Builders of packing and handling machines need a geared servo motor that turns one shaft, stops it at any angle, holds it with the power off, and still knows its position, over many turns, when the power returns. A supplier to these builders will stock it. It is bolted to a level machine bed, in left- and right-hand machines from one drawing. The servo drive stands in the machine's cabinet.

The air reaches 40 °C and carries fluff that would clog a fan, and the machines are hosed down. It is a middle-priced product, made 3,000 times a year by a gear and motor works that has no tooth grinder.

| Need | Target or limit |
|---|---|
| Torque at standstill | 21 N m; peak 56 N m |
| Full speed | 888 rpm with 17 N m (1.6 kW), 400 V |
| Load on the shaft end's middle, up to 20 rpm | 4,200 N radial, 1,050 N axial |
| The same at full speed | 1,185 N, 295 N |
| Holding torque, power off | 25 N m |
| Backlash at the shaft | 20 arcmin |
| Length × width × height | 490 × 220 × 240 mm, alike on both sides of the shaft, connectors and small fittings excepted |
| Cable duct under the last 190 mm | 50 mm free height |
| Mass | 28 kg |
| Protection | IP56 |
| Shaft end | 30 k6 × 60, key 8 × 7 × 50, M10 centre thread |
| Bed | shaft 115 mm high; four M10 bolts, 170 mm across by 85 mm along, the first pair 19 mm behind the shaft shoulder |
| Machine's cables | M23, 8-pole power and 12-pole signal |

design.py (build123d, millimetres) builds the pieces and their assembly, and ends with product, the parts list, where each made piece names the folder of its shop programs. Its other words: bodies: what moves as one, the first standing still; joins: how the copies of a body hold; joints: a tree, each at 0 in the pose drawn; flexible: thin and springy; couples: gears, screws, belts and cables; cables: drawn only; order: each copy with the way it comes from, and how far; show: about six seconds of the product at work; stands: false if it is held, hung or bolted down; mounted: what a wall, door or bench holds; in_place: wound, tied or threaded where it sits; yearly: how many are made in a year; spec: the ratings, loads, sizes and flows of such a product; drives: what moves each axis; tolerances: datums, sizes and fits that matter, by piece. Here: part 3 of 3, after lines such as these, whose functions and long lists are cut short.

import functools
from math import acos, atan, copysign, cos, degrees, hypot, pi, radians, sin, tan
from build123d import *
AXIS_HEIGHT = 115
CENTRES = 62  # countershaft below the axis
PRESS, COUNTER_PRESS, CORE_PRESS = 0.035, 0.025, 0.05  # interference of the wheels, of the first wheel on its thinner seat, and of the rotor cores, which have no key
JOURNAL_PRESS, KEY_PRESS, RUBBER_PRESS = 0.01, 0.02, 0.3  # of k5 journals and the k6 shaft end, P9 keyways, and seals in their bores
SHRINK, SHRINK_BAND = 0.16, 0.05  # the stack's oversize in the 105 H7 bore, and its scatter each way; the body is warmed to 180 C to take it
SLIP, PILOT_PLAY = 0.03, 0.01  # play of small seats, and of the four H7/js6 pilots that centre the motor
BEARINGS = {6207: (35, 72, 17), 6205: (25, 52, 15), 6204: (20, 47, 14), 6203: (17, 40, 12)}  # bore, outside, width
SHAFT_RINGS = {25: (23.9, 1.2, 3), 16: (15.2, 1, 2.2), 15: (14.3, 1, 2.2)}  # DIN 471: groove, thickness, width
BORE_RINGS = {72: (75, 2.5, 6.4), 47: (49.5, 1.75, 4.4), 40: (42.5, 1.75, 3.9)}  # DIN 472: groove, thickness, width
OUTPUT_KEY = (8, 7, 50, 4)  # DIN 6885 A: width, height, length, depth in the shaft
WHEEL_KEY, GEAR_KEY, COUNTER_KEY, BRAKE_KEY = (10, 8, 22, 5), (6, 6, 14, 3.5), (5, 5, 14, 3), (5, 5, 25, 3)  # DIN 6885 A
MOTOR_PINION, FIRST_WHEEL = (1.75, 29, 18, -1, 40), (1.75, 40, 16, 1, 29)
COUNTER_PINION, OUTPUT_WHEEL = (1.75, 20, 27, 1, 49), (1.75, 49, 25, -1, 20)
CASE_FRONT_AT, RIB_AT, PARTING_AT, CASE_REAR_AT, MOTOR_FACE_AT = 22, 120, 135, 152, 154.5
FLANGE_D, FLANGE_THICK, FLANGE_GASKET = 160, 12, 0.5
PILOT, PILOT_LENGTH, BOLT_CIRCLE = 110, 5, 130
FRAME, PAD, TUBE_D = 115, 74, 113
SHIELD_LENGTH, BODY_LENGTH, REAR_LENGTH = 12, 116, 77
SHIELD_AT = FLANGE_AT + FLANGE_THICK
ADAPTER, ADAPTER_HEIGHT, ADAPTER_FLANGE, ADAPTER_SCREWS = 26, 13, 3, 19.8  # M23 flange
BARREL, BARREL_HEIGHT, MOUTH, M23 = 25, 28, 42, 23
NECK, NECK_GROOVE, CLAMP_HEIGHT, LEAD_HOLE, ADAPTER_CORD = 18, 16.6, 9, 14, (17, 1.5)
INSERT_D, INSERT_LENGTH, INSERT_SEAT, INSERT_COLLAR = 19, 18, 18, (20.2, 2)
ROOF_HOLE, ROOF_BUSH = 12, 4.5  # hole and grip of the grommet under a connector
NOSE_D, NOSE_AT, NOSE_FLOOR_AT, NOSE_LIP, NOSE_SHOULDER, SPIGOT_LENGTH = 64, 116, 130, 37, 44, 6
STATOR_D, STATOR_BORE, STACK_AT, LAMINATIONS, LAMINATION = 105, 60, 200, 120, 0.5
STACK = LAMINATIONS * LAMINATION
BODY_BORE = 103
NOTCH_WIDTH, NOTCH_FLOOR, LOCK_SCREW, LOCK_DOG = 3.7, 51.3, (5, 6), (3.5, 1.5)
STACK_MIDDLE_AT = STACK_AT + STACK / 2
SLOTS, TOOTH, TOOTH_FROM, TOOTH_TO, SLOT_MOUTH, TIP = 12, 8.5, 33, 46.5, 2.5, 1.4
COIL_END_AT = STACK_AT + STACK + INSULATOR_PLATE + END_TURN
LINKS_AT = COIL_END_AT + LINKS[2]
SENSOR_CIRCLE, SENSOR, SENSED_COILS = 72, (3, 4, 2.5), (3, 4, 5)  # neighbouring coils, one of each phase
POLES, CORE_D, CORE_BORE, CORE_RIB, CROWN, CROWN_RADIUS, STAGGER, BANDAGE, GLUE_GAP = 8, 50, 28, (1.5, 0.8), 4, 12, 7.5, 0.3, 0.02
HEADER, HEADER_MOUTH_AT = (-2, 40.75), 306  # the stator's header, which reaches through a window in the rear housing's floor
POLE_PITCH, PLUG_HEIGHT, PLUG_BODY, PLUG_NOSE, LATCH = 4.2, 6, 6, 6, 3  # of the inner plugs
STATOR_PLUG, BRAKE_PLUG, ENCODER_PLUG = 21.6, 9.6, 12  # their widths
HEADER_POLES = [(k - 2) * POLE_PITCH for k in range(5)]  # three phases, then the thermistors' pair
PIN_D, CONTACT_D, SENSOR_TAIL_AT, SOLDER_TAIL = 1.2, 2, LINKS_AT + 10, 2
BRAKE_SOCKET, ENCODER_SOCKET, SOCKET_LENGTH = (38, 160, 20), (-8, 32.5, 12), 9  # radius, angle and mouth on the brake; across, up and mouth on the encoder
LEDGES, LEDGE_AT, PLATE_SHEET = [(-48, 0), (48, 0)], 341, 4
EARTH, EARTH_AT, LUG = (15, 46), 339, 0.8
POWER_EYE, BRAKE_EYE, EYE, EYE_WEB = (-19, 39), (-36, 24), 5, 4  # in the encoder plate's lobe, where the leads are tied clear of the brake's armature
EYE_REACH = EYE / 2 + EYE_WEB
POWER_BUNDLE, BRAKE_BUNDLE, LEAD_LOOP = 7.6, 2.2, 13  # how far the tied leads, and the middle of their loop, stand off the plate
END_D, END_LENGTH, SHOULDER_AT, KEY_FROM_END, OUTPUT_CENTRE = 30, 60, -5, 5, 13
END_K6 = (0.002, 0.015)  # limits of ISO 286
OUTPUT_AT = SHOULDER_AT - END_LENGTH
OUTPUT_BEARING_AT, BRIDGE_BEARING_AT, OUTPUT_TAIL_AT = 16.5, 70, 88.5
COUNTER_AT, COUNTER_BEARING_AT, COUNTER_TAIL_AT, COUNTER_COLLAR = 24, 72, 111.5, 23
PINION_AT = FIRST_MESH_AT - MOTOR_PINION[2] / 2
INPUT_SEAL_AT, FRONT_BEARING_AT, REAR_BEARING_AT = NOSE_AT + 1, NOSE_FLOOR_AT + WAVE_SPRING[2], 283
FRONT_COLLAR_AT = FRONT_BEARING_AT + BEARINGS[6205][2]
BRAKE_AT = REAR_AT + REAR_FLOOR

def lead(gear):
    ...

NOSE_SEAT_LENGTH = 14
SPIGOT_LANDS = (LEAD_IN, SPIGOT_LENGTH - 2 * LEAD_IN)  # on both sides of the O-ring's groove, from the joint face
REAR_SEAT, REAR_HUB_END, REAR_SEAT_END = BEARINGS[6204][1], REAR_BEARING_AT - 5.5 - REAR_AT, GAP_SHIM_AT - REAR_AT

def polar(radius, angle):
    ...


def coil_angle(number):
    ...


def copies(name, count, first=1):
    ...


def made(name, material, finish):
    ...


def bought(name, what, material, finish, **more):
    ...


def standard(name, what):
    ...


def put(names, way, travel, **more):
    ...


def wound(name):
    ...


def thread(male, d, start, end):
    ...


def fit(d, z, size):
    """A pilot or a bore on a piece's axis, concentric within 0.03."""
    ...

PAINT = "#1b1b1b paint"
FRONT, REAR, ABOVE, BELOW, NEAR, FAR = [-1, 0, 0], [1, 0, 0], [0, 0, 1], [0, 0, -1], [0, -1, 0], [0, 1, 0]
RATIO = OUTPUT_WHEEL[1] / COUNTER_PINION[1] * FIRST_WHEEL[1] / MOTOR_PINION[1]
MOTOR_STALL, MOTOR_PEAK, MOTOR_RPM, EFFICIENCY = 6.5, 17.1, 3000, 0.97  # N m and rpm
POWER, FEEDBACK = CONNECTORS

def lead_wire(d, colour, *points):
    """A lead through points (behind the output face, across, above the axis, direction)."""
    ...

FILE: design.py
def from_insert(connector, across, back):
    """The way from a contact down the elbow into the rear housing; across and back place it in the bundle."""
    y, at = connector
    top = FRAME / 2 + BARREL_HEIGHT
    return [(at - INSERT_SEAT, y + across, top + back, REAR), (at + back - 8, y + across, top + back, REAR), (at + back, y + across, top + back - 8, BELOW), (at + back, y + across, FRAME / 2 - ROOF_BUSH - 2, BELOW)]


def header_pole(number):
    """Across: 1 to 3 are the phases, 4 and 5 the thermistors."""
    return HEADER[0] + HEADER_POLES[number - 1]


def to_stator(pole, off, rise=0):
    """A loop under the roof, through the power leads' tie at off from the encoder plate, and forward over the brake into a pole of the stator's plug."""
    radius, up = LEAD_LOOP - off, POWER_EYE[1] + EYE / 2 + 1 + rise
    loop = [(LEDGE_AT - LEAD_LOOP + radius * cos(a), POWER_EYE[0] + radius * sin(a), up, [-sin(a), cos(a), 0]) for a in map(radians, (220, 290, 360))]
    return [*loop, (HEADER_MOUTH_AT + PLUG_BODY, header_pole(pole), HEADER[1], FRONT)]


def to_brake(side):
    """Round the armature, through the brake leads' tie, and forward into a pole of the brake's plug."""
    radius, angle, mouth = BRAKE_SOCKET
    pole = angle + side * degrees(POLE_PITCH / 2 / radius)
    tied = (LEDGE_AT - BRAKE_BUNDLE / 2, BRAKE_EYE[0] - EYE_REACH + EYE_WEB / 2 - 0.8 * side, BRAKE_EYE[1], BELOW)
    return [tied, (BRAKE_AT + mouth + PLUG_BODY, *polar(radius, pole), FRONT)]


def on_sensor(number):
    """The back of a coil's thermistor."""
    return (COIL_END_AT + SENSOR[2], *polar(SENSOR_CIRCLE / 2, coil_angle(number)), REAR)


def to_tail(number, pole, way):
    """From a coil's thermistor, inside the links and past the header's foot, to a solder tail."""
    across, run = header_pole(pole), LINKS_AT + 3
    return [on_sensor(number), (run, across - 4 * way[1], HEADER[1] - 8, way), (run, across, HEADER[1] - 4, ABOVE), (SENSOR_TAIL_AT, across, HEADER[1], REAR)]


def sensor_link(number):
    """From a coil's thermistor to that of the next coil."""
    ends = []
    for angle, side in ((coil_angle(number), 1), (coil_angle(number + 1), -1)):
        (y, z), (dy, dz) = polar(SENSOR_CIRCLE / 2, angle), polar(1, angle + 90)
        ends.append((COIL_END_AT + SENSOR[2] / 2, y + side * dy * SENSOR[1] / 2, z + side * dz * SENSOR[1] / 2, [0, dy, dz]))
    return ends


product = {
    "name": "Foot-mounted helical servo gearmotor",
    "yearly": 3000,
    "pieces": {
        **made("Gear housing", "cast iron", PAINT),
        **made("Bottom cover", "mild steel S235", PAINT),
        **made("Bottom gasket", "rubber NBR", "black rubber"),  # drawn at its free thickness
        **made("Nameplate", "aluminium 5052-H32", "aluminium"),
        **made("Output shaft", "alloy steel 42CrMo4", "steel"),
        **made("Output wheel", "case-hardening steel 16MnCr5", "steel"),
        **made("Output spacer", "steel C45", "steel"),
        **made("Support ring", "steel C45", "steel"),
        **made("Countershaft", "case-hardening steel 16MnCr5", "steel"),
        **made("Counter spacer", "steel C45", "steel"),
        **made("First wheel", "case-hardening steel 16MnCr5", "steel"),
        **made("Motor pinion", "case-hardening steel 16MnCr5", "steel"),
        **made("Flange gasket", "card", "#4f9db0 card"),  # aramid fibre jointing
        **made("Round flange", "cast iron", PAINT),
        **made("Front shield", "aluminium A380", PAINT),
        **made("Motor body", "aluminium 6063-T6", PAINT),
        **made("Lamination", "electrical steel M400-50A", "steel"),
        **made("Insulator", "PBT-GF30 V0", "#d8d2bc plastic"),
        **made("Motor shaft", "alloy steel 42CrMo4", "steel"),
        **made("Rotor core", "sintered steel", "steel"),
        **made("Rear housing", "aluminium A380", PAINT),
        **made("Encoder plate", "aluminium 5052-H32", "aluminium"),
        **made("Rear gasket", "rubber NBR", "black rubber"),  # drawn at its free thickness
        **made("Rear cover", "aluminium 5052-H32", PAINT),
        # Each bearing is two rings, without single balls or cage; the motor's two are shielded and greased (2Z), those in the oil are open
        **bought("Inner ring 6207", "ball bearing 6207, 35 x 72 x 17", "bearing steel 100Cr6", "steel", grams=95),
        **bought("Outer ring 6207", "ball bearing 6207, 35 x 72 x 17", "bearing steel 100Cr6", "steel", grams=195),
        **bought("Inner ring 6203", "ball bearing 6203 C3, 17 x 40 x 12", "bearing steel 100Cr6", "steel", grams=20),
        **bought("Outer ring 6203", "ball bearing 6203 C3, 17 x 40 x 12", "bearing steel 100Cr6", "steel", grams=45),
        **{f"{ring} ring {number}": {"bought": f"BEARING {number}"} for number in (6205, 6204) for ring in ("Inner", "Outer")},
        **{f"Shaft ring {d}": {"bought": f"retaining ring DIN 471 {d} x {size[1]}", "material": "spring steel", "finish": "blackened steel", "flexible": True} for d, size in SHAFT_RINGS.items()},
        **{f"Bore ring {d}": {"bought": f"retaining ring DIN 472 {d} x {size[1]}", "material": "spring steel", "finish": "blackened steel", "flexible": size[1] < 2} for d, size in BORE_RINGS.items()},
        **{name: {"bought": "parallel key DIN 6885 A {} x {} x {}".format(*key), "material": "steel C45", "finish": "steel"}
           for name, key in (("Output key", OUTPUT_KEY), ("Wheel key", WHEEL_KEY), ("Gear key", GEAR_KEY), ("Counter key", COUNTER_KEY), ("Brake key", BRAKE_KEY))},
        **bought("Output shim", "shim ring DIN 988 56 x 72 x 0.5", "steel DC01", "steel"),
        **bought("Counter shim", "shim ring DIN 988 28 x 40 x 0.5", "steel DC01", "steel"),
        # Seals and cap are steel cups under 0.8 of rubber, which the bores squeeze by a fifth; they are drawn as solid rubber, without garter springs
        **bought("Output seal", "radial shaft seal DIN 3760 AS 42 x 72 x 10 NBR", "rubber NBR", "black rubber"),
        **bought("Input seal", "radial shaft seal DIN 3760 AS 25 x 40 x 7 FKM", "rubber FKM", "#5a3a28 rubber"),
        **bought("Bore cap", "rubber-coated sealing cap 42 x 7 NBR", "rubber NBR", "black rubber"),
        **bought("Oil plug", "screw plug DIN 908 M16 x 1.5", "free-cutting steel 11SMnPb30", "blackened steel", threads=[thread(True, 16, [0, 0, 0], [0, 0, -12])]),
        **bought("Plug washer", "sealing ring DIN 7603 A 16 x 20 x 1.5", "copper", "copper"),
        **bought("Drive rivet", "round-head grooved pin ISO 8746 2 x 5", "cold-heading steel C10C", "zinc steel"),
        **bought("Oil label", "self-adhesive film label 52 x 21", "PET", "#f2c200 plastic"),
        **bought("Rating label", "self-adhesive film label 74 x 32", "PET", "#b4b4ba plastic"),
        **bought("Warning label", "self-adhesive film label 58 x 20", "PET", "#c4c0ba plastic"),
        **bought("Heat label", "self-adhesive film label, triangle 24", "PET", "#e0a010 plastic"),
        **bought("Coil", "enamelled copper wire 0.75, class F: 74 turns, needle-wound", "copper", "copper", grams=48),
        **bought("Slot liner", "aramid slot paper 0.25, class H, cut and creased", "aramid paper", "#e6dcc0 plastic", grams=0.8),
        **bought("Slot wedge", "glass-polyester T-profile slot closure 6 x 16, class F", "glass fibre", "#b8452e plastic", grams=3),
        **bought("Stator header", "keyed power header, 5 poles at 4.2, 600 V 13 A", "PA6-GF30 V0", "#e8e4d8 plastic", grams=5),
        **bought("Phase pin", "keyed power header, 5 poles at 4.2, 600 V 13 A", "brass C260", "tin"),
        **bought("Sensor pin", "keyed power header, 5 poles at 4.2, 600 V 13 A", "brass C260", "tin"),
        **bought("Stator plug", "keyed latching crimp plug, 5 poles at 4.2, 600 V 13 A", "PA6-GF30 V0", "#e8e4d8 plastic", grams=2),
        **bought("Plug contact", "keyed latching crimp plug, 5 poles at 4.2, 600 V 13 A", "phosphor bronze", "tin"),
        **bought("Brake plug", "keyed latching crimp plug, 2 poles at 4.2, 250 V 9 A", "PA6-GF30 V0", "#e8e4d8 plastic", grams=1.5),
        **bought("Encoder plug", "keyed latching signal plug, 10 poles, side entry, 50 V 1 A", "PA6-GF30 V0", "black plastic", grams=1.5),
        **bought("Winding links", "enamelled copper wire 0.75 in glass sleeving, laced: coil links and star point", "copper", "#c9a46a plastic", grams=20),
        **bought("Thermistor", "PTC thermistor DIN 44082, 145 C", "ceramic", "#2a4f9a plastic", grams=0.1),
        **bought("Magnet", "NdFeB arc magnet N38SH, crowned, 18 x 4 x 30", "NdFeB", "nickel", grams=13),
        **bought("Bandage", "glass-fibre banding tape with epoxy, 0.3", "glass fibre", "#c8c49a plastic", grams=3),
        **bought("Wave spring", "wave spring washer 44.2 x 51.4 x 0.9, three waves, free height 4.2", "spring steel", "blackened steel", flexible=True),
        **bought("Brake magnet", "permanent-magnet holding brake 9 N m, 24 V 18 W", "steel", "zinc steel", grams=560),
        **bought("Brake armature", "permanent-magnet holding brake 9 N m, 24 V 18 W", "steel", "blackened steel", grams=250),
        **bought("Encoder case", "multi-turn absolute encoder 58 mm, serial, 5 V 0.7 W, with stator coupling", "aluminium", "aluminium", grams=130),
        **bought("Encoder hub", "multi-turn absolute encoder 58 mm, serial, 5 V 0.7 W, with stator coupling", "steel", "steel", grams=35),
        **bought("Earth lug", "ring terminal M4, 1.5 mm2", "copper", "tin", grams=1),
        **bought("Earth washer", "serrated lock washer DIN 6798 A 4.3", "spring steel", "zinc steel"),  # drawn flat, without its teeth
        # The gap shim, picked from 1.2 to 1.8, sets the brake's gap, and passes over the key before the brake goes in; the brake shim takes up the rest
        **bought("Gap shim", "shim ring DIN 988 20 x 28 x 1.5", "steel DC01", "steel"),
        **bought("Brake shim", "shim ring DIN 988 15 x 21 x 0.5", "steel DC01", "steel"),
        **bought("Lock screw", "set screw with dog point ISO 4028 M5 x 6", "alloy steel 42CrMo4", "blackened steel", threads=[thread(True, 5, [0, 0, 0], [0, 0, LOCK_DOG[1] - LOCK_SCREW[1]])]),
        **bought("Power lead tie", "cable tie 2.5 x 100, heat-stabilised, 125 C", "PA66", "black plastic", flexible=True),
        **bought("Brake lead tie", "cable tie 2.5 x 80, heat-stabilised, 125 C", "PA66", "black plastic", flexible=True),
        **bought("Lead bush", "grommet for a 12 hole, bore 10", "silicone", "black rubber"),
        # Flange and elbow are sold together; the seal of their swivel is left out
        **bought("Connector adapter", "M23 swivel flange 26 x 26", "zinc", PAINT, grams=25, threads=[thread(False, 3, [0, ADAPTER / 2, CLAMP_HEIGHT], [0, NECK / 2, CLAMP_HEIGHT])]),
        **bought("Power connector", "M23 angled power receptacle, 8 pins, 630 V 30 A", "zinc", "nickel", grams=90),
        **bought("Power insert", "M23 angled power receptacle, 8 pins, 630 V 30 A", "PA6-GF30 V0", "#8a2a22 plastic", grams=10),
        **bought("Feedback connector", "M23 angled signal receptacle, 12 pins, 160 V 7 A", "zinc", "nickel", grams=90),
        **bought("Feedback insert", "M23 angled signal receptacle, 12 pins, 160 V 7 A", "PA6-GF30 V0", "black plastic", grams=8),
        **standard("Nose O-ring", "ORING 64x2"),
        **standard("Front O-ring", "ORING 102x2"),
        **standard("Rear O-ring", "ORING 100x2"),
        **standard("Connector O-ring", "ORING 17x1.5"),
        **standard("Tie O-ring", "ORING 5x1.5"),
        # All screws but the earth screw are set with threadlocker, which also seals the lock screw; it is not drawn
        "Flange screw": {"bought": "ISO4762 M8x25", "finish": "zinc steel"},  # drawn up to 15 kN each (22 N m), which seats the flange gasket
        # The tie screws are drawn up to 4 kN each (3.5 N m), and reach 7.2 kN when the motor is hot
        **standard("Tie washer", "ISO7089 M5"),
        **bought("Tie screw", "long socket cap screw M5 x 140, 8.8", "bolt steel 23MnB4", "zinc steel", threads=[thread(True, 5, [0, 0, -118], [0, 0, -140])]),
        **standard("Bottom screw", "ISO4762 M5x12"),
        **standard("Brake screw", "ISO4762 M4x10"),
        **standard("Plate screw", "ISO4762 M4x10"),
        **standard("Earth screw", "ISO4762 M4x8"),
        **standard("Encoder screw", "ISO4762 M4x16"),
        **standard("Coupling screw", "ISO4762 M3x4"),
        **standard("Adapter screw", "ISO4762 M3x8"),
        **standard("Cover screw", "ISO10642 M3x8"),
        **standard("Clamp screw", "ISO4026 M3x4"),
    },
    "bodies": {
        "frame": ["Gear housing-1"],
        "output": ["Output shaft-1", "Output key-1", "Wheel key-1", "Inner ring 6207-1", "Output spacer-1", "Output wheel-1", "Support ring-1", "Inner ring 6205-1", "Shaft ring 25-1"],
        "countershaft": ["Countershaft-1", *copies("Inner ring 6203", 2), "Counter spacer-1", "Counter key-1", "First wheel-1", "Shaft ring 16-1"],
        "rotor": ["Motor shaft-1", "Gear key-1", "Motor pinion-1", "Shaft ring 25-2", "Inner ring 6205-2", *copies("Rotor core", 2), *copies("Magnet", 2 * POLES), *copies("Bandage", 2),
                  "Inner ring 6204-1", "Brake key-1", "Brake armature-1", "Gap shim-1", "Brake shim-1", "Shaft ring 15-1", "Encoder hub-1", "Encoder screw-1"],
    },
    "joins": [
        *[[name, "Output shaft-1", "press"] for name in ("Inner ring 6207-1", "Output wheel-1", "Inner ring 6205-1", "Output key-1", "Wheel key-1")],
        *[[name, "Countershaft-1", "press"] for name in (*copies("Inner ring 6203", 2), "First wheel-1", "Counter key-1")],
        *[[name, "Motor shaft-1", "press"] for name in ("Motor pinion-1", "Gear key-1", "Inner ring 6205-2", *copies("Rotor core", 2), "Inner ring 6204-1", "Brake key-1")],
        *[[name, "Gear housing-1", "press"] for name in ("Output seal-1", "Bore cap-1", *copies("Drive rivet", 2))],
        ["Input seal-1", "Front shield-1", "press"],
        *[[name, "Rear housing-1", "snap"] for name in copies("Lead bush", 2)],
        ["Power lead tie-1", "Encoder plate-1", "tie"], ["Brake lead tie-1", "Encoder plate-1", "tie"],
        ["Stator plug-1", "Stator header-1", "snap"], ["Brake plug-1", "Brake magnet-1", "snap"], ["Encoder plug-1", "Encoder case-1", "snap"],
        ["Shaft ring 25-1", "Output shaft-1", "snap"], ["Shaft ring 16-1", "Countershaft-1", "snap"], ["Shaft ring 25-2", "Motor shaft-1", "snap"], ["Shaft ring 15-1", "Motor shaft-1", "snap"],
        ["Bore ring 72-1", "Gear housing-1", "snap"], ["Bore ring 40-1", "Gear housing-1", "snap"], ["Bore ring 47-1", "Rear housing-1", "snap"],
        *[[name, f"Rotor core-{1 + k // POLES}", "glue"] for k, name in enumerate(copies("Magnet", 2 * POLES))],
        *[[name, f"Magnet-{1 + k * POLES}", "glue"] for k, name in enumerate(copies("Bandage", 2))],  # its epoxy bonds it to all eight magnets of the ring
        *[[name, "Motor body-1", "press"] for name in copies("Lamination", LAMINATIONS)],  # the bonded stack is shrunk into the warmed body as one
        *[[f"Lamination-{k}", f"Lamination-{k + 1}", "glue"] for k in range(1, LAMINATIONS)],  # bonding varnish
        ["Insulator-1", "Lamination-1", "glue"], ["Insulator-2", f"Lamination-{LAMINATIONS}", "glue"],  # impregnating resin
        *[[name, "Insulator-2", "glue"] for name in copies("Coil", SLOTS)],  # each is wound round its tooth and both insulators, and set in the same resin
        *[[f"{name}-{k + 1}", f"{other}-{k + 1}", "glue"] for name, other in (("Slot liner", "Coil"), ("Slot wedge", "Slot liner")) for k in range(SLOTS)],  # the same resin, drawn in under vacuum
        *[["Winding links-1", name, "solder"] for name in copies("Coil", SLOTS)],
        ["Stator header-1", "Winding links-1", "glue"],  # set in the resin too, in a jig
        *[[name, "Winding links-1", "solder"] for name in copies("Phase pin", 3)],
        *[[f"Thermistor-{k + 1}", f"Coil-{number}", "glue"] for k, number in enumerate(SENSED_COILS)],
        ["Oil label-1", "Gear housing-1", "glue"], ["Rating label-1", "Motor body-1", "glue"], ["Warning label-1", "Motor body-1", "glue"], ["Heat label-1", "Rear housing-1", "glue"],
    ],
    "joints": [
        {"name": "output", "type": "hinge", "on": "frame", "moves": "output", "at": [OUTPUT_BEARING_AT, 0, AXIS_HEIGHT], "axis": REAR},
        {"name": "countershaft", "type": "hinge", "on": "frame", "moves": "countershaft", "at": [COUNTER_AT, 0, AXIS_HEIGHT - CENTRES], "axis": REAR},
        {"name": "rotor", "type": "hinge", "on": "frame", "moves": "rotor", "at": [FRONT_BEARING_AT, 0, AXIS_HEIGHT], "axis": REAR},
    ],
    "couples": [
        {"follows": "countershaft", "drive": "output", "ratio": -OUTPUT_WHEEL[1] / COUNTER_PINION[1], "between": ["Countershaft-1", "Output wheel-1"]},
        {"follows": "rotor", "drive": "countershaft", "ratio": -FIRST_WHEEL[1] / MOTOR_PINION[1], "between": ["Motor pinion-1", "First wheel-1"]},
    ],
    "drives": [{"joint": "output", "by": ["Coil-1", "Magnet-1"], "rated": round(MOTOR_STALL * RATIO * EFFICIENCY), "peak": round(MOTOR_PEAK * RATIO * EFFICIENCY),
                "speed": round(6 * MOTOR_RPM / RATIO), "brake": True}],
    # Supply: all rails come from the servo drive in the cabinet, which has the fuses, limits the current, gives safe torque off and switches the brake.
    #   Motor, 3 x 400 V, 4.2 A at standstill, 12.1 A peak: drive's inverter - power connector - three 1.5 mm2 leads - stator plug and header - winding links - coils, in star.
    #   Earth: power connector - 1.5 mm2 lead - earth screw in the rear housing.
    #   Brake, 24 V, 0.75 A: drive's brake output - power connector - two leads - brake plug - socket on the brake magnet.
    #   Thermistors, 2.5 V, 1 mA: drive's PTC input - power connector - two leads - stator plug and header - three thermistors in series, one on each phase.
    #   Encoder, 5 V, 0.14 A, with clock and data: drive's encoder input - feedback connector - screened cable - encoder plug - encoder's socket.
    # Crimps and the encoder cable's cores are not drawn
    "cables": [
        *[lead_wire(2.2, colour, *from_insert(POWER, across, -2.5), *to_stator(pole, off))
          for pole, colour, across, off in ((1, "black", 2.6, 6.1), (2, "blue", 0, 3.8), (3, "red", -2.6, 1.5))],
        *[lead_wire(1.2, "white", *from_insert(POWER, across, 0), *to_stator(pole, off, 1.7)) for pole, across, off in ((4, 4.1, 6.4), (5, 2.5, 5))],
        *[lead_wire(1.2, "white", *to_tail(*ends)) for ends in ((SENSED_COILS[-1], 4, FAR), (SENSED_COILS[0], 5, NEAR))],
        *[lead_wire(1.2, "white", *sensor_link(number)) for number in SENSED_COILS[:-1]],
        *[lead_wire(1.4, colour, *from_insert(POWER, across, 0.5), *to_brake(side)) for colour, across, side in (("red", -3.5, -1), ("black", -1.5, 1))],
        lead_wire(2.2, "#7fb520", *from_insert(POWER, 0, 3.5), (POWER[1] + 12, POWER[0] + 1, 44, REAR), (EARTH_AT + 2, -5, 45.5, FAR), (EARTH_AT + 2, EARTH[0] - 14, EARTH[1], FAR)),
        lead_wire(3.5, "grey", *from_insert(FEEDBACK, 0, 0), (LEDGE_AT + PLATE_SHEET + ENCODER_SOCKET[2] + PLUG_BODY / 2, ENCODER_SOCKET[0] + ENCODER_PLUG / 2, ENCODER_SOCKET[1], NEAR)),
    ],
    "order": [
        {"group": "stator", "steps": [
            {"put": ["Lamination-1"]}, *[put(name, REAR, 10) for name in copies("Lamination", LAMINATIONS - 1, 2)],
            put("Insulator-1", FRONT, 20), put("Insulator-2", REAR, 20), put(copies("Slot liner", SLOTS), REAR, 80), *[wound(name) for name in copies("Coil", SLOTS)],
            put(copies("Slot wedge", SLOTS), REAR, 90), wound("Winding links-1"), put(copies("Thermistor", 3), REAR, 20), put(["Stator header-1", *copies("Phase pin", 3), *copies("Sensor pin", 2)], REAR, 20)]},
        {"group": "body", "steps": [{"put": ["Motor body-1"]}, put("@stator", FRONT, 140), put("Lock screw-1", BELOW, 15)]},
        {"group": "rotor", "steps": [
            {"put": ["Motor shaft-1"]}, put("Rotor core-1", REAR, 160), put(copies("Magnet", POLES), REAR, 160), put("Rotor core-2", REAR, 140), put(copies("Magnet", POLES, POLES + 1), REAR, 140),
            wound("Bandage-1"), wound("Bandage-2"), put(["Inner ring 6205-2", "Outer ring 6205-2"], FRONT, 70), put("Shaft ring 25-2", FRONT, 50), put("Brake key-1", ABOVE, 20)]},
        # The empty rear housing is wired on the bench: the connectors' leads drop through the grommets, and their contacts latch into the plugs
        {"group": "tail", "steps": [
            {"put": ["Rear housing-1"]}, put(["Inner ring 6204-1", "Outer ring 6204-1"], FRONT, 30), put("Bore ring 47-1", FRONT, 20), put("Rear O-ring-1", FRONT, 30),
            put(copies("Tie O-ring", 4), FRONT, 30), put(copies("Lead bush", 2), ABOVE, 15),
            put(copies("Connector O-ring", 2), ABOVE, 10), put(copies("Connector adapter", 2), ABOVE, 20), put(copies("Adapter screw", 8), ABOVE, 30),
            put(["Power connector-1", "Power insert-1"], ABOVE, 30), put(["Feedback connector-1", "Feedback insert-1"], ABOVE, 50), put(copies("Clamp screw", 2), FAR, 15),
            put("Earth lug-1", REAR, 70), put("Earth washer-1", REAR, 70), put("Earth screw-1", REAR, 80)]},
        {"group": "motor", "steps": [
            {"put": ["Front shield-1"]}, put("Wave spring-1", REAR, 70), put("@rotor", REAR, 110), put("Input seal-1", FRONT, 50), put("Gear key-1", ABOVE, 20), put("Motor pinion-1", FRONT, 30),
            put("Nose O-ring-1", FRONT, 90), put("Round flange-1", FRONT, 90), put("Front O-ring-1", REAR, 190), put("@body", REAR, 190),
            put("@tail", REAR, 90),  # a tube presses on the 6204's inner ring, with the shaft backed up at the pinion
            put(copies("Tie washer", 4), REAR, 90), put(copies("Tie screw", 4), REAR, 230), put(["Stator plug-1", *copies("Plug contact", 5)], REAR, 80),
            put("Gap shim-1", REAR, 90), put(["Brake magnet-1", "Brake armature-1"], REAR, 90), put(copies("Brake screw", 4), REAR, 90), put("Brake shim-1", REAR, 50), put("Shaft ring 15-1", REAR, 50),
            put("Brake plug-1", REAR, 70), put("Encoder plate-1", REAR, 40), put(copies("Plate screw", 2), REAR, 50),
            {"put": ["Power lead tie-1", "Brake lead tie-1"], "in_place": "tied"},
            put(["Encoder case-1", "Encoder hub-1"], REAR, 50), put("Encoder screw-1", REAR, 40), put(copies("Coupling screw", 2), REAR, 40), put("Encoder plug-1", REAR, 30),
            put("Rear gasket-1", REAR, 10), put("Rear cover-1", REAR, 10), put(copies("Cover screw", 8), REAR, 20)]},
        {"group": "output", "steps": [
            {"put": ["Output shaft-1"]}, put(["Inner ring 6207-1", "Outer ring 6207-1"], REAR, 80), put("Output spacer-1", REAR, 60), put("Wheel key-1", ABOVE, 20)]},
        {"group": "counter", "steps": [
            {"put": ["Countershaft-1"]}, put(["Inner ring 6203-1", "Outer ring 6203-1"], FRONT, 20), put(["Inner ring 6203-2", "Outer ring 6203-2"], REAR, 50),
            put("Counter spacer-1", REAR, 40), put("Counter key-1", ABOVE, 20)]},
        {"put": ["Gear housing-1"]},
        # The output wheel hangs raised on a pin through the output bores while the countershaft slides in, and then drops into mesh
        put("Output wheel-1", BELOW, 170), put("@counter", FRONT, 120, aside={"Output wheel-1": [0, 0, 8]}),
        # A tube through the open 6205 seat centres the wheel on its sprung pilot and bears the press
        put("@output", FRONT, 100),
        put("Support ring-1", REAR, 100), put(["Inner ring 6205-1", "Outer ring 6205-1"], REAR, 100), put("Shaft ring 25-1", REAR, 80),
        put("Output shim-1", FRONT, 90), put("Bore ring 72-1", FRONT, 90), put("Output seal-1", FRONT, 90),
        put("Counter shim-1", FRONT, 40), put("Bore ring 40-1", FRONT, 40),
        # The first wheel is set on its seat's lead and key; a straight ram through the slot presses it home, with the countershaft backed up through its open bore
        {"put": ["First wheel-1"], "path": [[21, 0, 0], [0, 0, CENTRES], [60, 0, 0]]},
        put("Shaft ring 16-1", REAR, 60),
        put("Bore cap-1", FRONT, 40), put("Bottom gasket-1", BELOW, 20), put("Bottom cover-1", BELOW, 20), put(copies("Bottom screw", 6), BELOW, 30),
        put("Flange gasket-1", REAR, 10), put("@motor", REAR, 80, lead=round(lead(MOTOR_PINION), 1), at=[PINION_AT, 0, AXIS_HEIGHT]), put(copies("Flange screw", 4), REAR, 240),
        put("Plug washer-2", REAR, 20), put("Oil plug-2", REAR, 25), put("Plug washer-1", ABOVE, 20), put("Oil plug-1", ABOVE, 25),  # 0.8 l of CLP 220 go in first and are not drawn
        put("Nameplate-1", ABOVE, 10), put(copies("Drive rivet", 2), ABOVE, 10),
        put("Oil label-1", NEAR, 10), put(["Rating label-1", "Warning label-1", "Heat label-1"], ABOVE, 10), put("Output key-1", ABOVE, 20),
    ],
    "tolerances": {
        # Shaft end 30 k6, and the seats that carry the motor's torque by friction
        "Output shaft": {"features": [{"at": [0, -(END_D + JOURNAL_PRESS) / 2, END_LENGTH / 2], "size": [round(k6 - JOURNAL_PRESS, 3) for k6 in END_K6]}]},
        "Motor shaft": {"features": [{"at": [0, (CORE_BORE + CORE_PRESS) / 2, STACK_MIDDLE_AT - PINION_AT], "size": "h6"}]},
        "Rotor core": {"features": [{"at": [0, CORE_BORE / 2, STACK / 4], "size": "H7"}]},
        "Lamination": {"features": [{"at": [0, (STATOR_D + SHRINK) / 2, LAMINATION / 2], "size": [-SHRINK_BAND, SHRINK_BAND]}]},
        # Pilots and bores that bring the rotor in line with the output shaft and the stator
        "Gear housing": {"features": [fit(PILOT, MOTOR_FACE_AT - PILOT_LENGTH / 2, "H7")]},
        "Round flange": {"features": [fit(PILOT - PILOT_PLAY, -PILOT_LENGTH / 2, "js6"), fit(NOSE_D, FLANGE_THICK / 2, "H7")]},
        "Front shield": {"features": [fit(NOSE_D - PILOT_PLAY, -NOSE_SEAT_LENGTH / 2, "js6"), fit(BEARINGS[6205][1], FRONT_COLLAR_AT - SHIELD_AT, "H7"),
                                      *[fit(STATOR_D - PILOT_PLAY, SHIELD_LENGTH + land, "js6") for land in SPIGOT_LANDS]]},
        "Motor body": {"features": [fit(STATOR_D, SPIGOT_LENGTH, "H7"), fit(BODY_BORE, BODY_LENGTH - SPIGOT_LENGTH, "H7")]},
        "Rear housing": {"features": [*[fit(BODY_BORE - PILOT_PLAY, -land, "js6") for land in SPIGOT_LANDS], fit(REAR_SEAT, REAR_SEAT_END - BEARINGS[6204][2] / 2, "H7")]},
    },
    "show": [{"move": {"output": 720}, "seconds": 3}, {"move": {"output": 540}, "seconds": 1}, {"move": {"output": 0}, "seconds": 2}],
    "stands": False,
    "mounted": ["Gear housing-1"],
    "spec": {
        "grams": 24000,
        "size": [441, 200, 214], "volts": 400, "watts": 1600, "ip": 56,
        # The shaft loads hold up to 20 rpm; at full speed they fall to 1,185 and 295 N
        "loads": [{"on": "Output shaft-1", "newtons": 4200, "way": BELOW, "at": [OUTPUT_AT + END_LENGTH / 2, 0, AXIS_HEIGHT]},
                  {"on": "Output shaft-1", "newtons": 1050, "way": REAR, "at": [OUTPUT_AT, 0, AXIS_HEIGHT]},
                  {"joint": "output", "newton_metres": round(MOTOR_PEAK * RATIO * EFFICIENCY)}],
    },
}
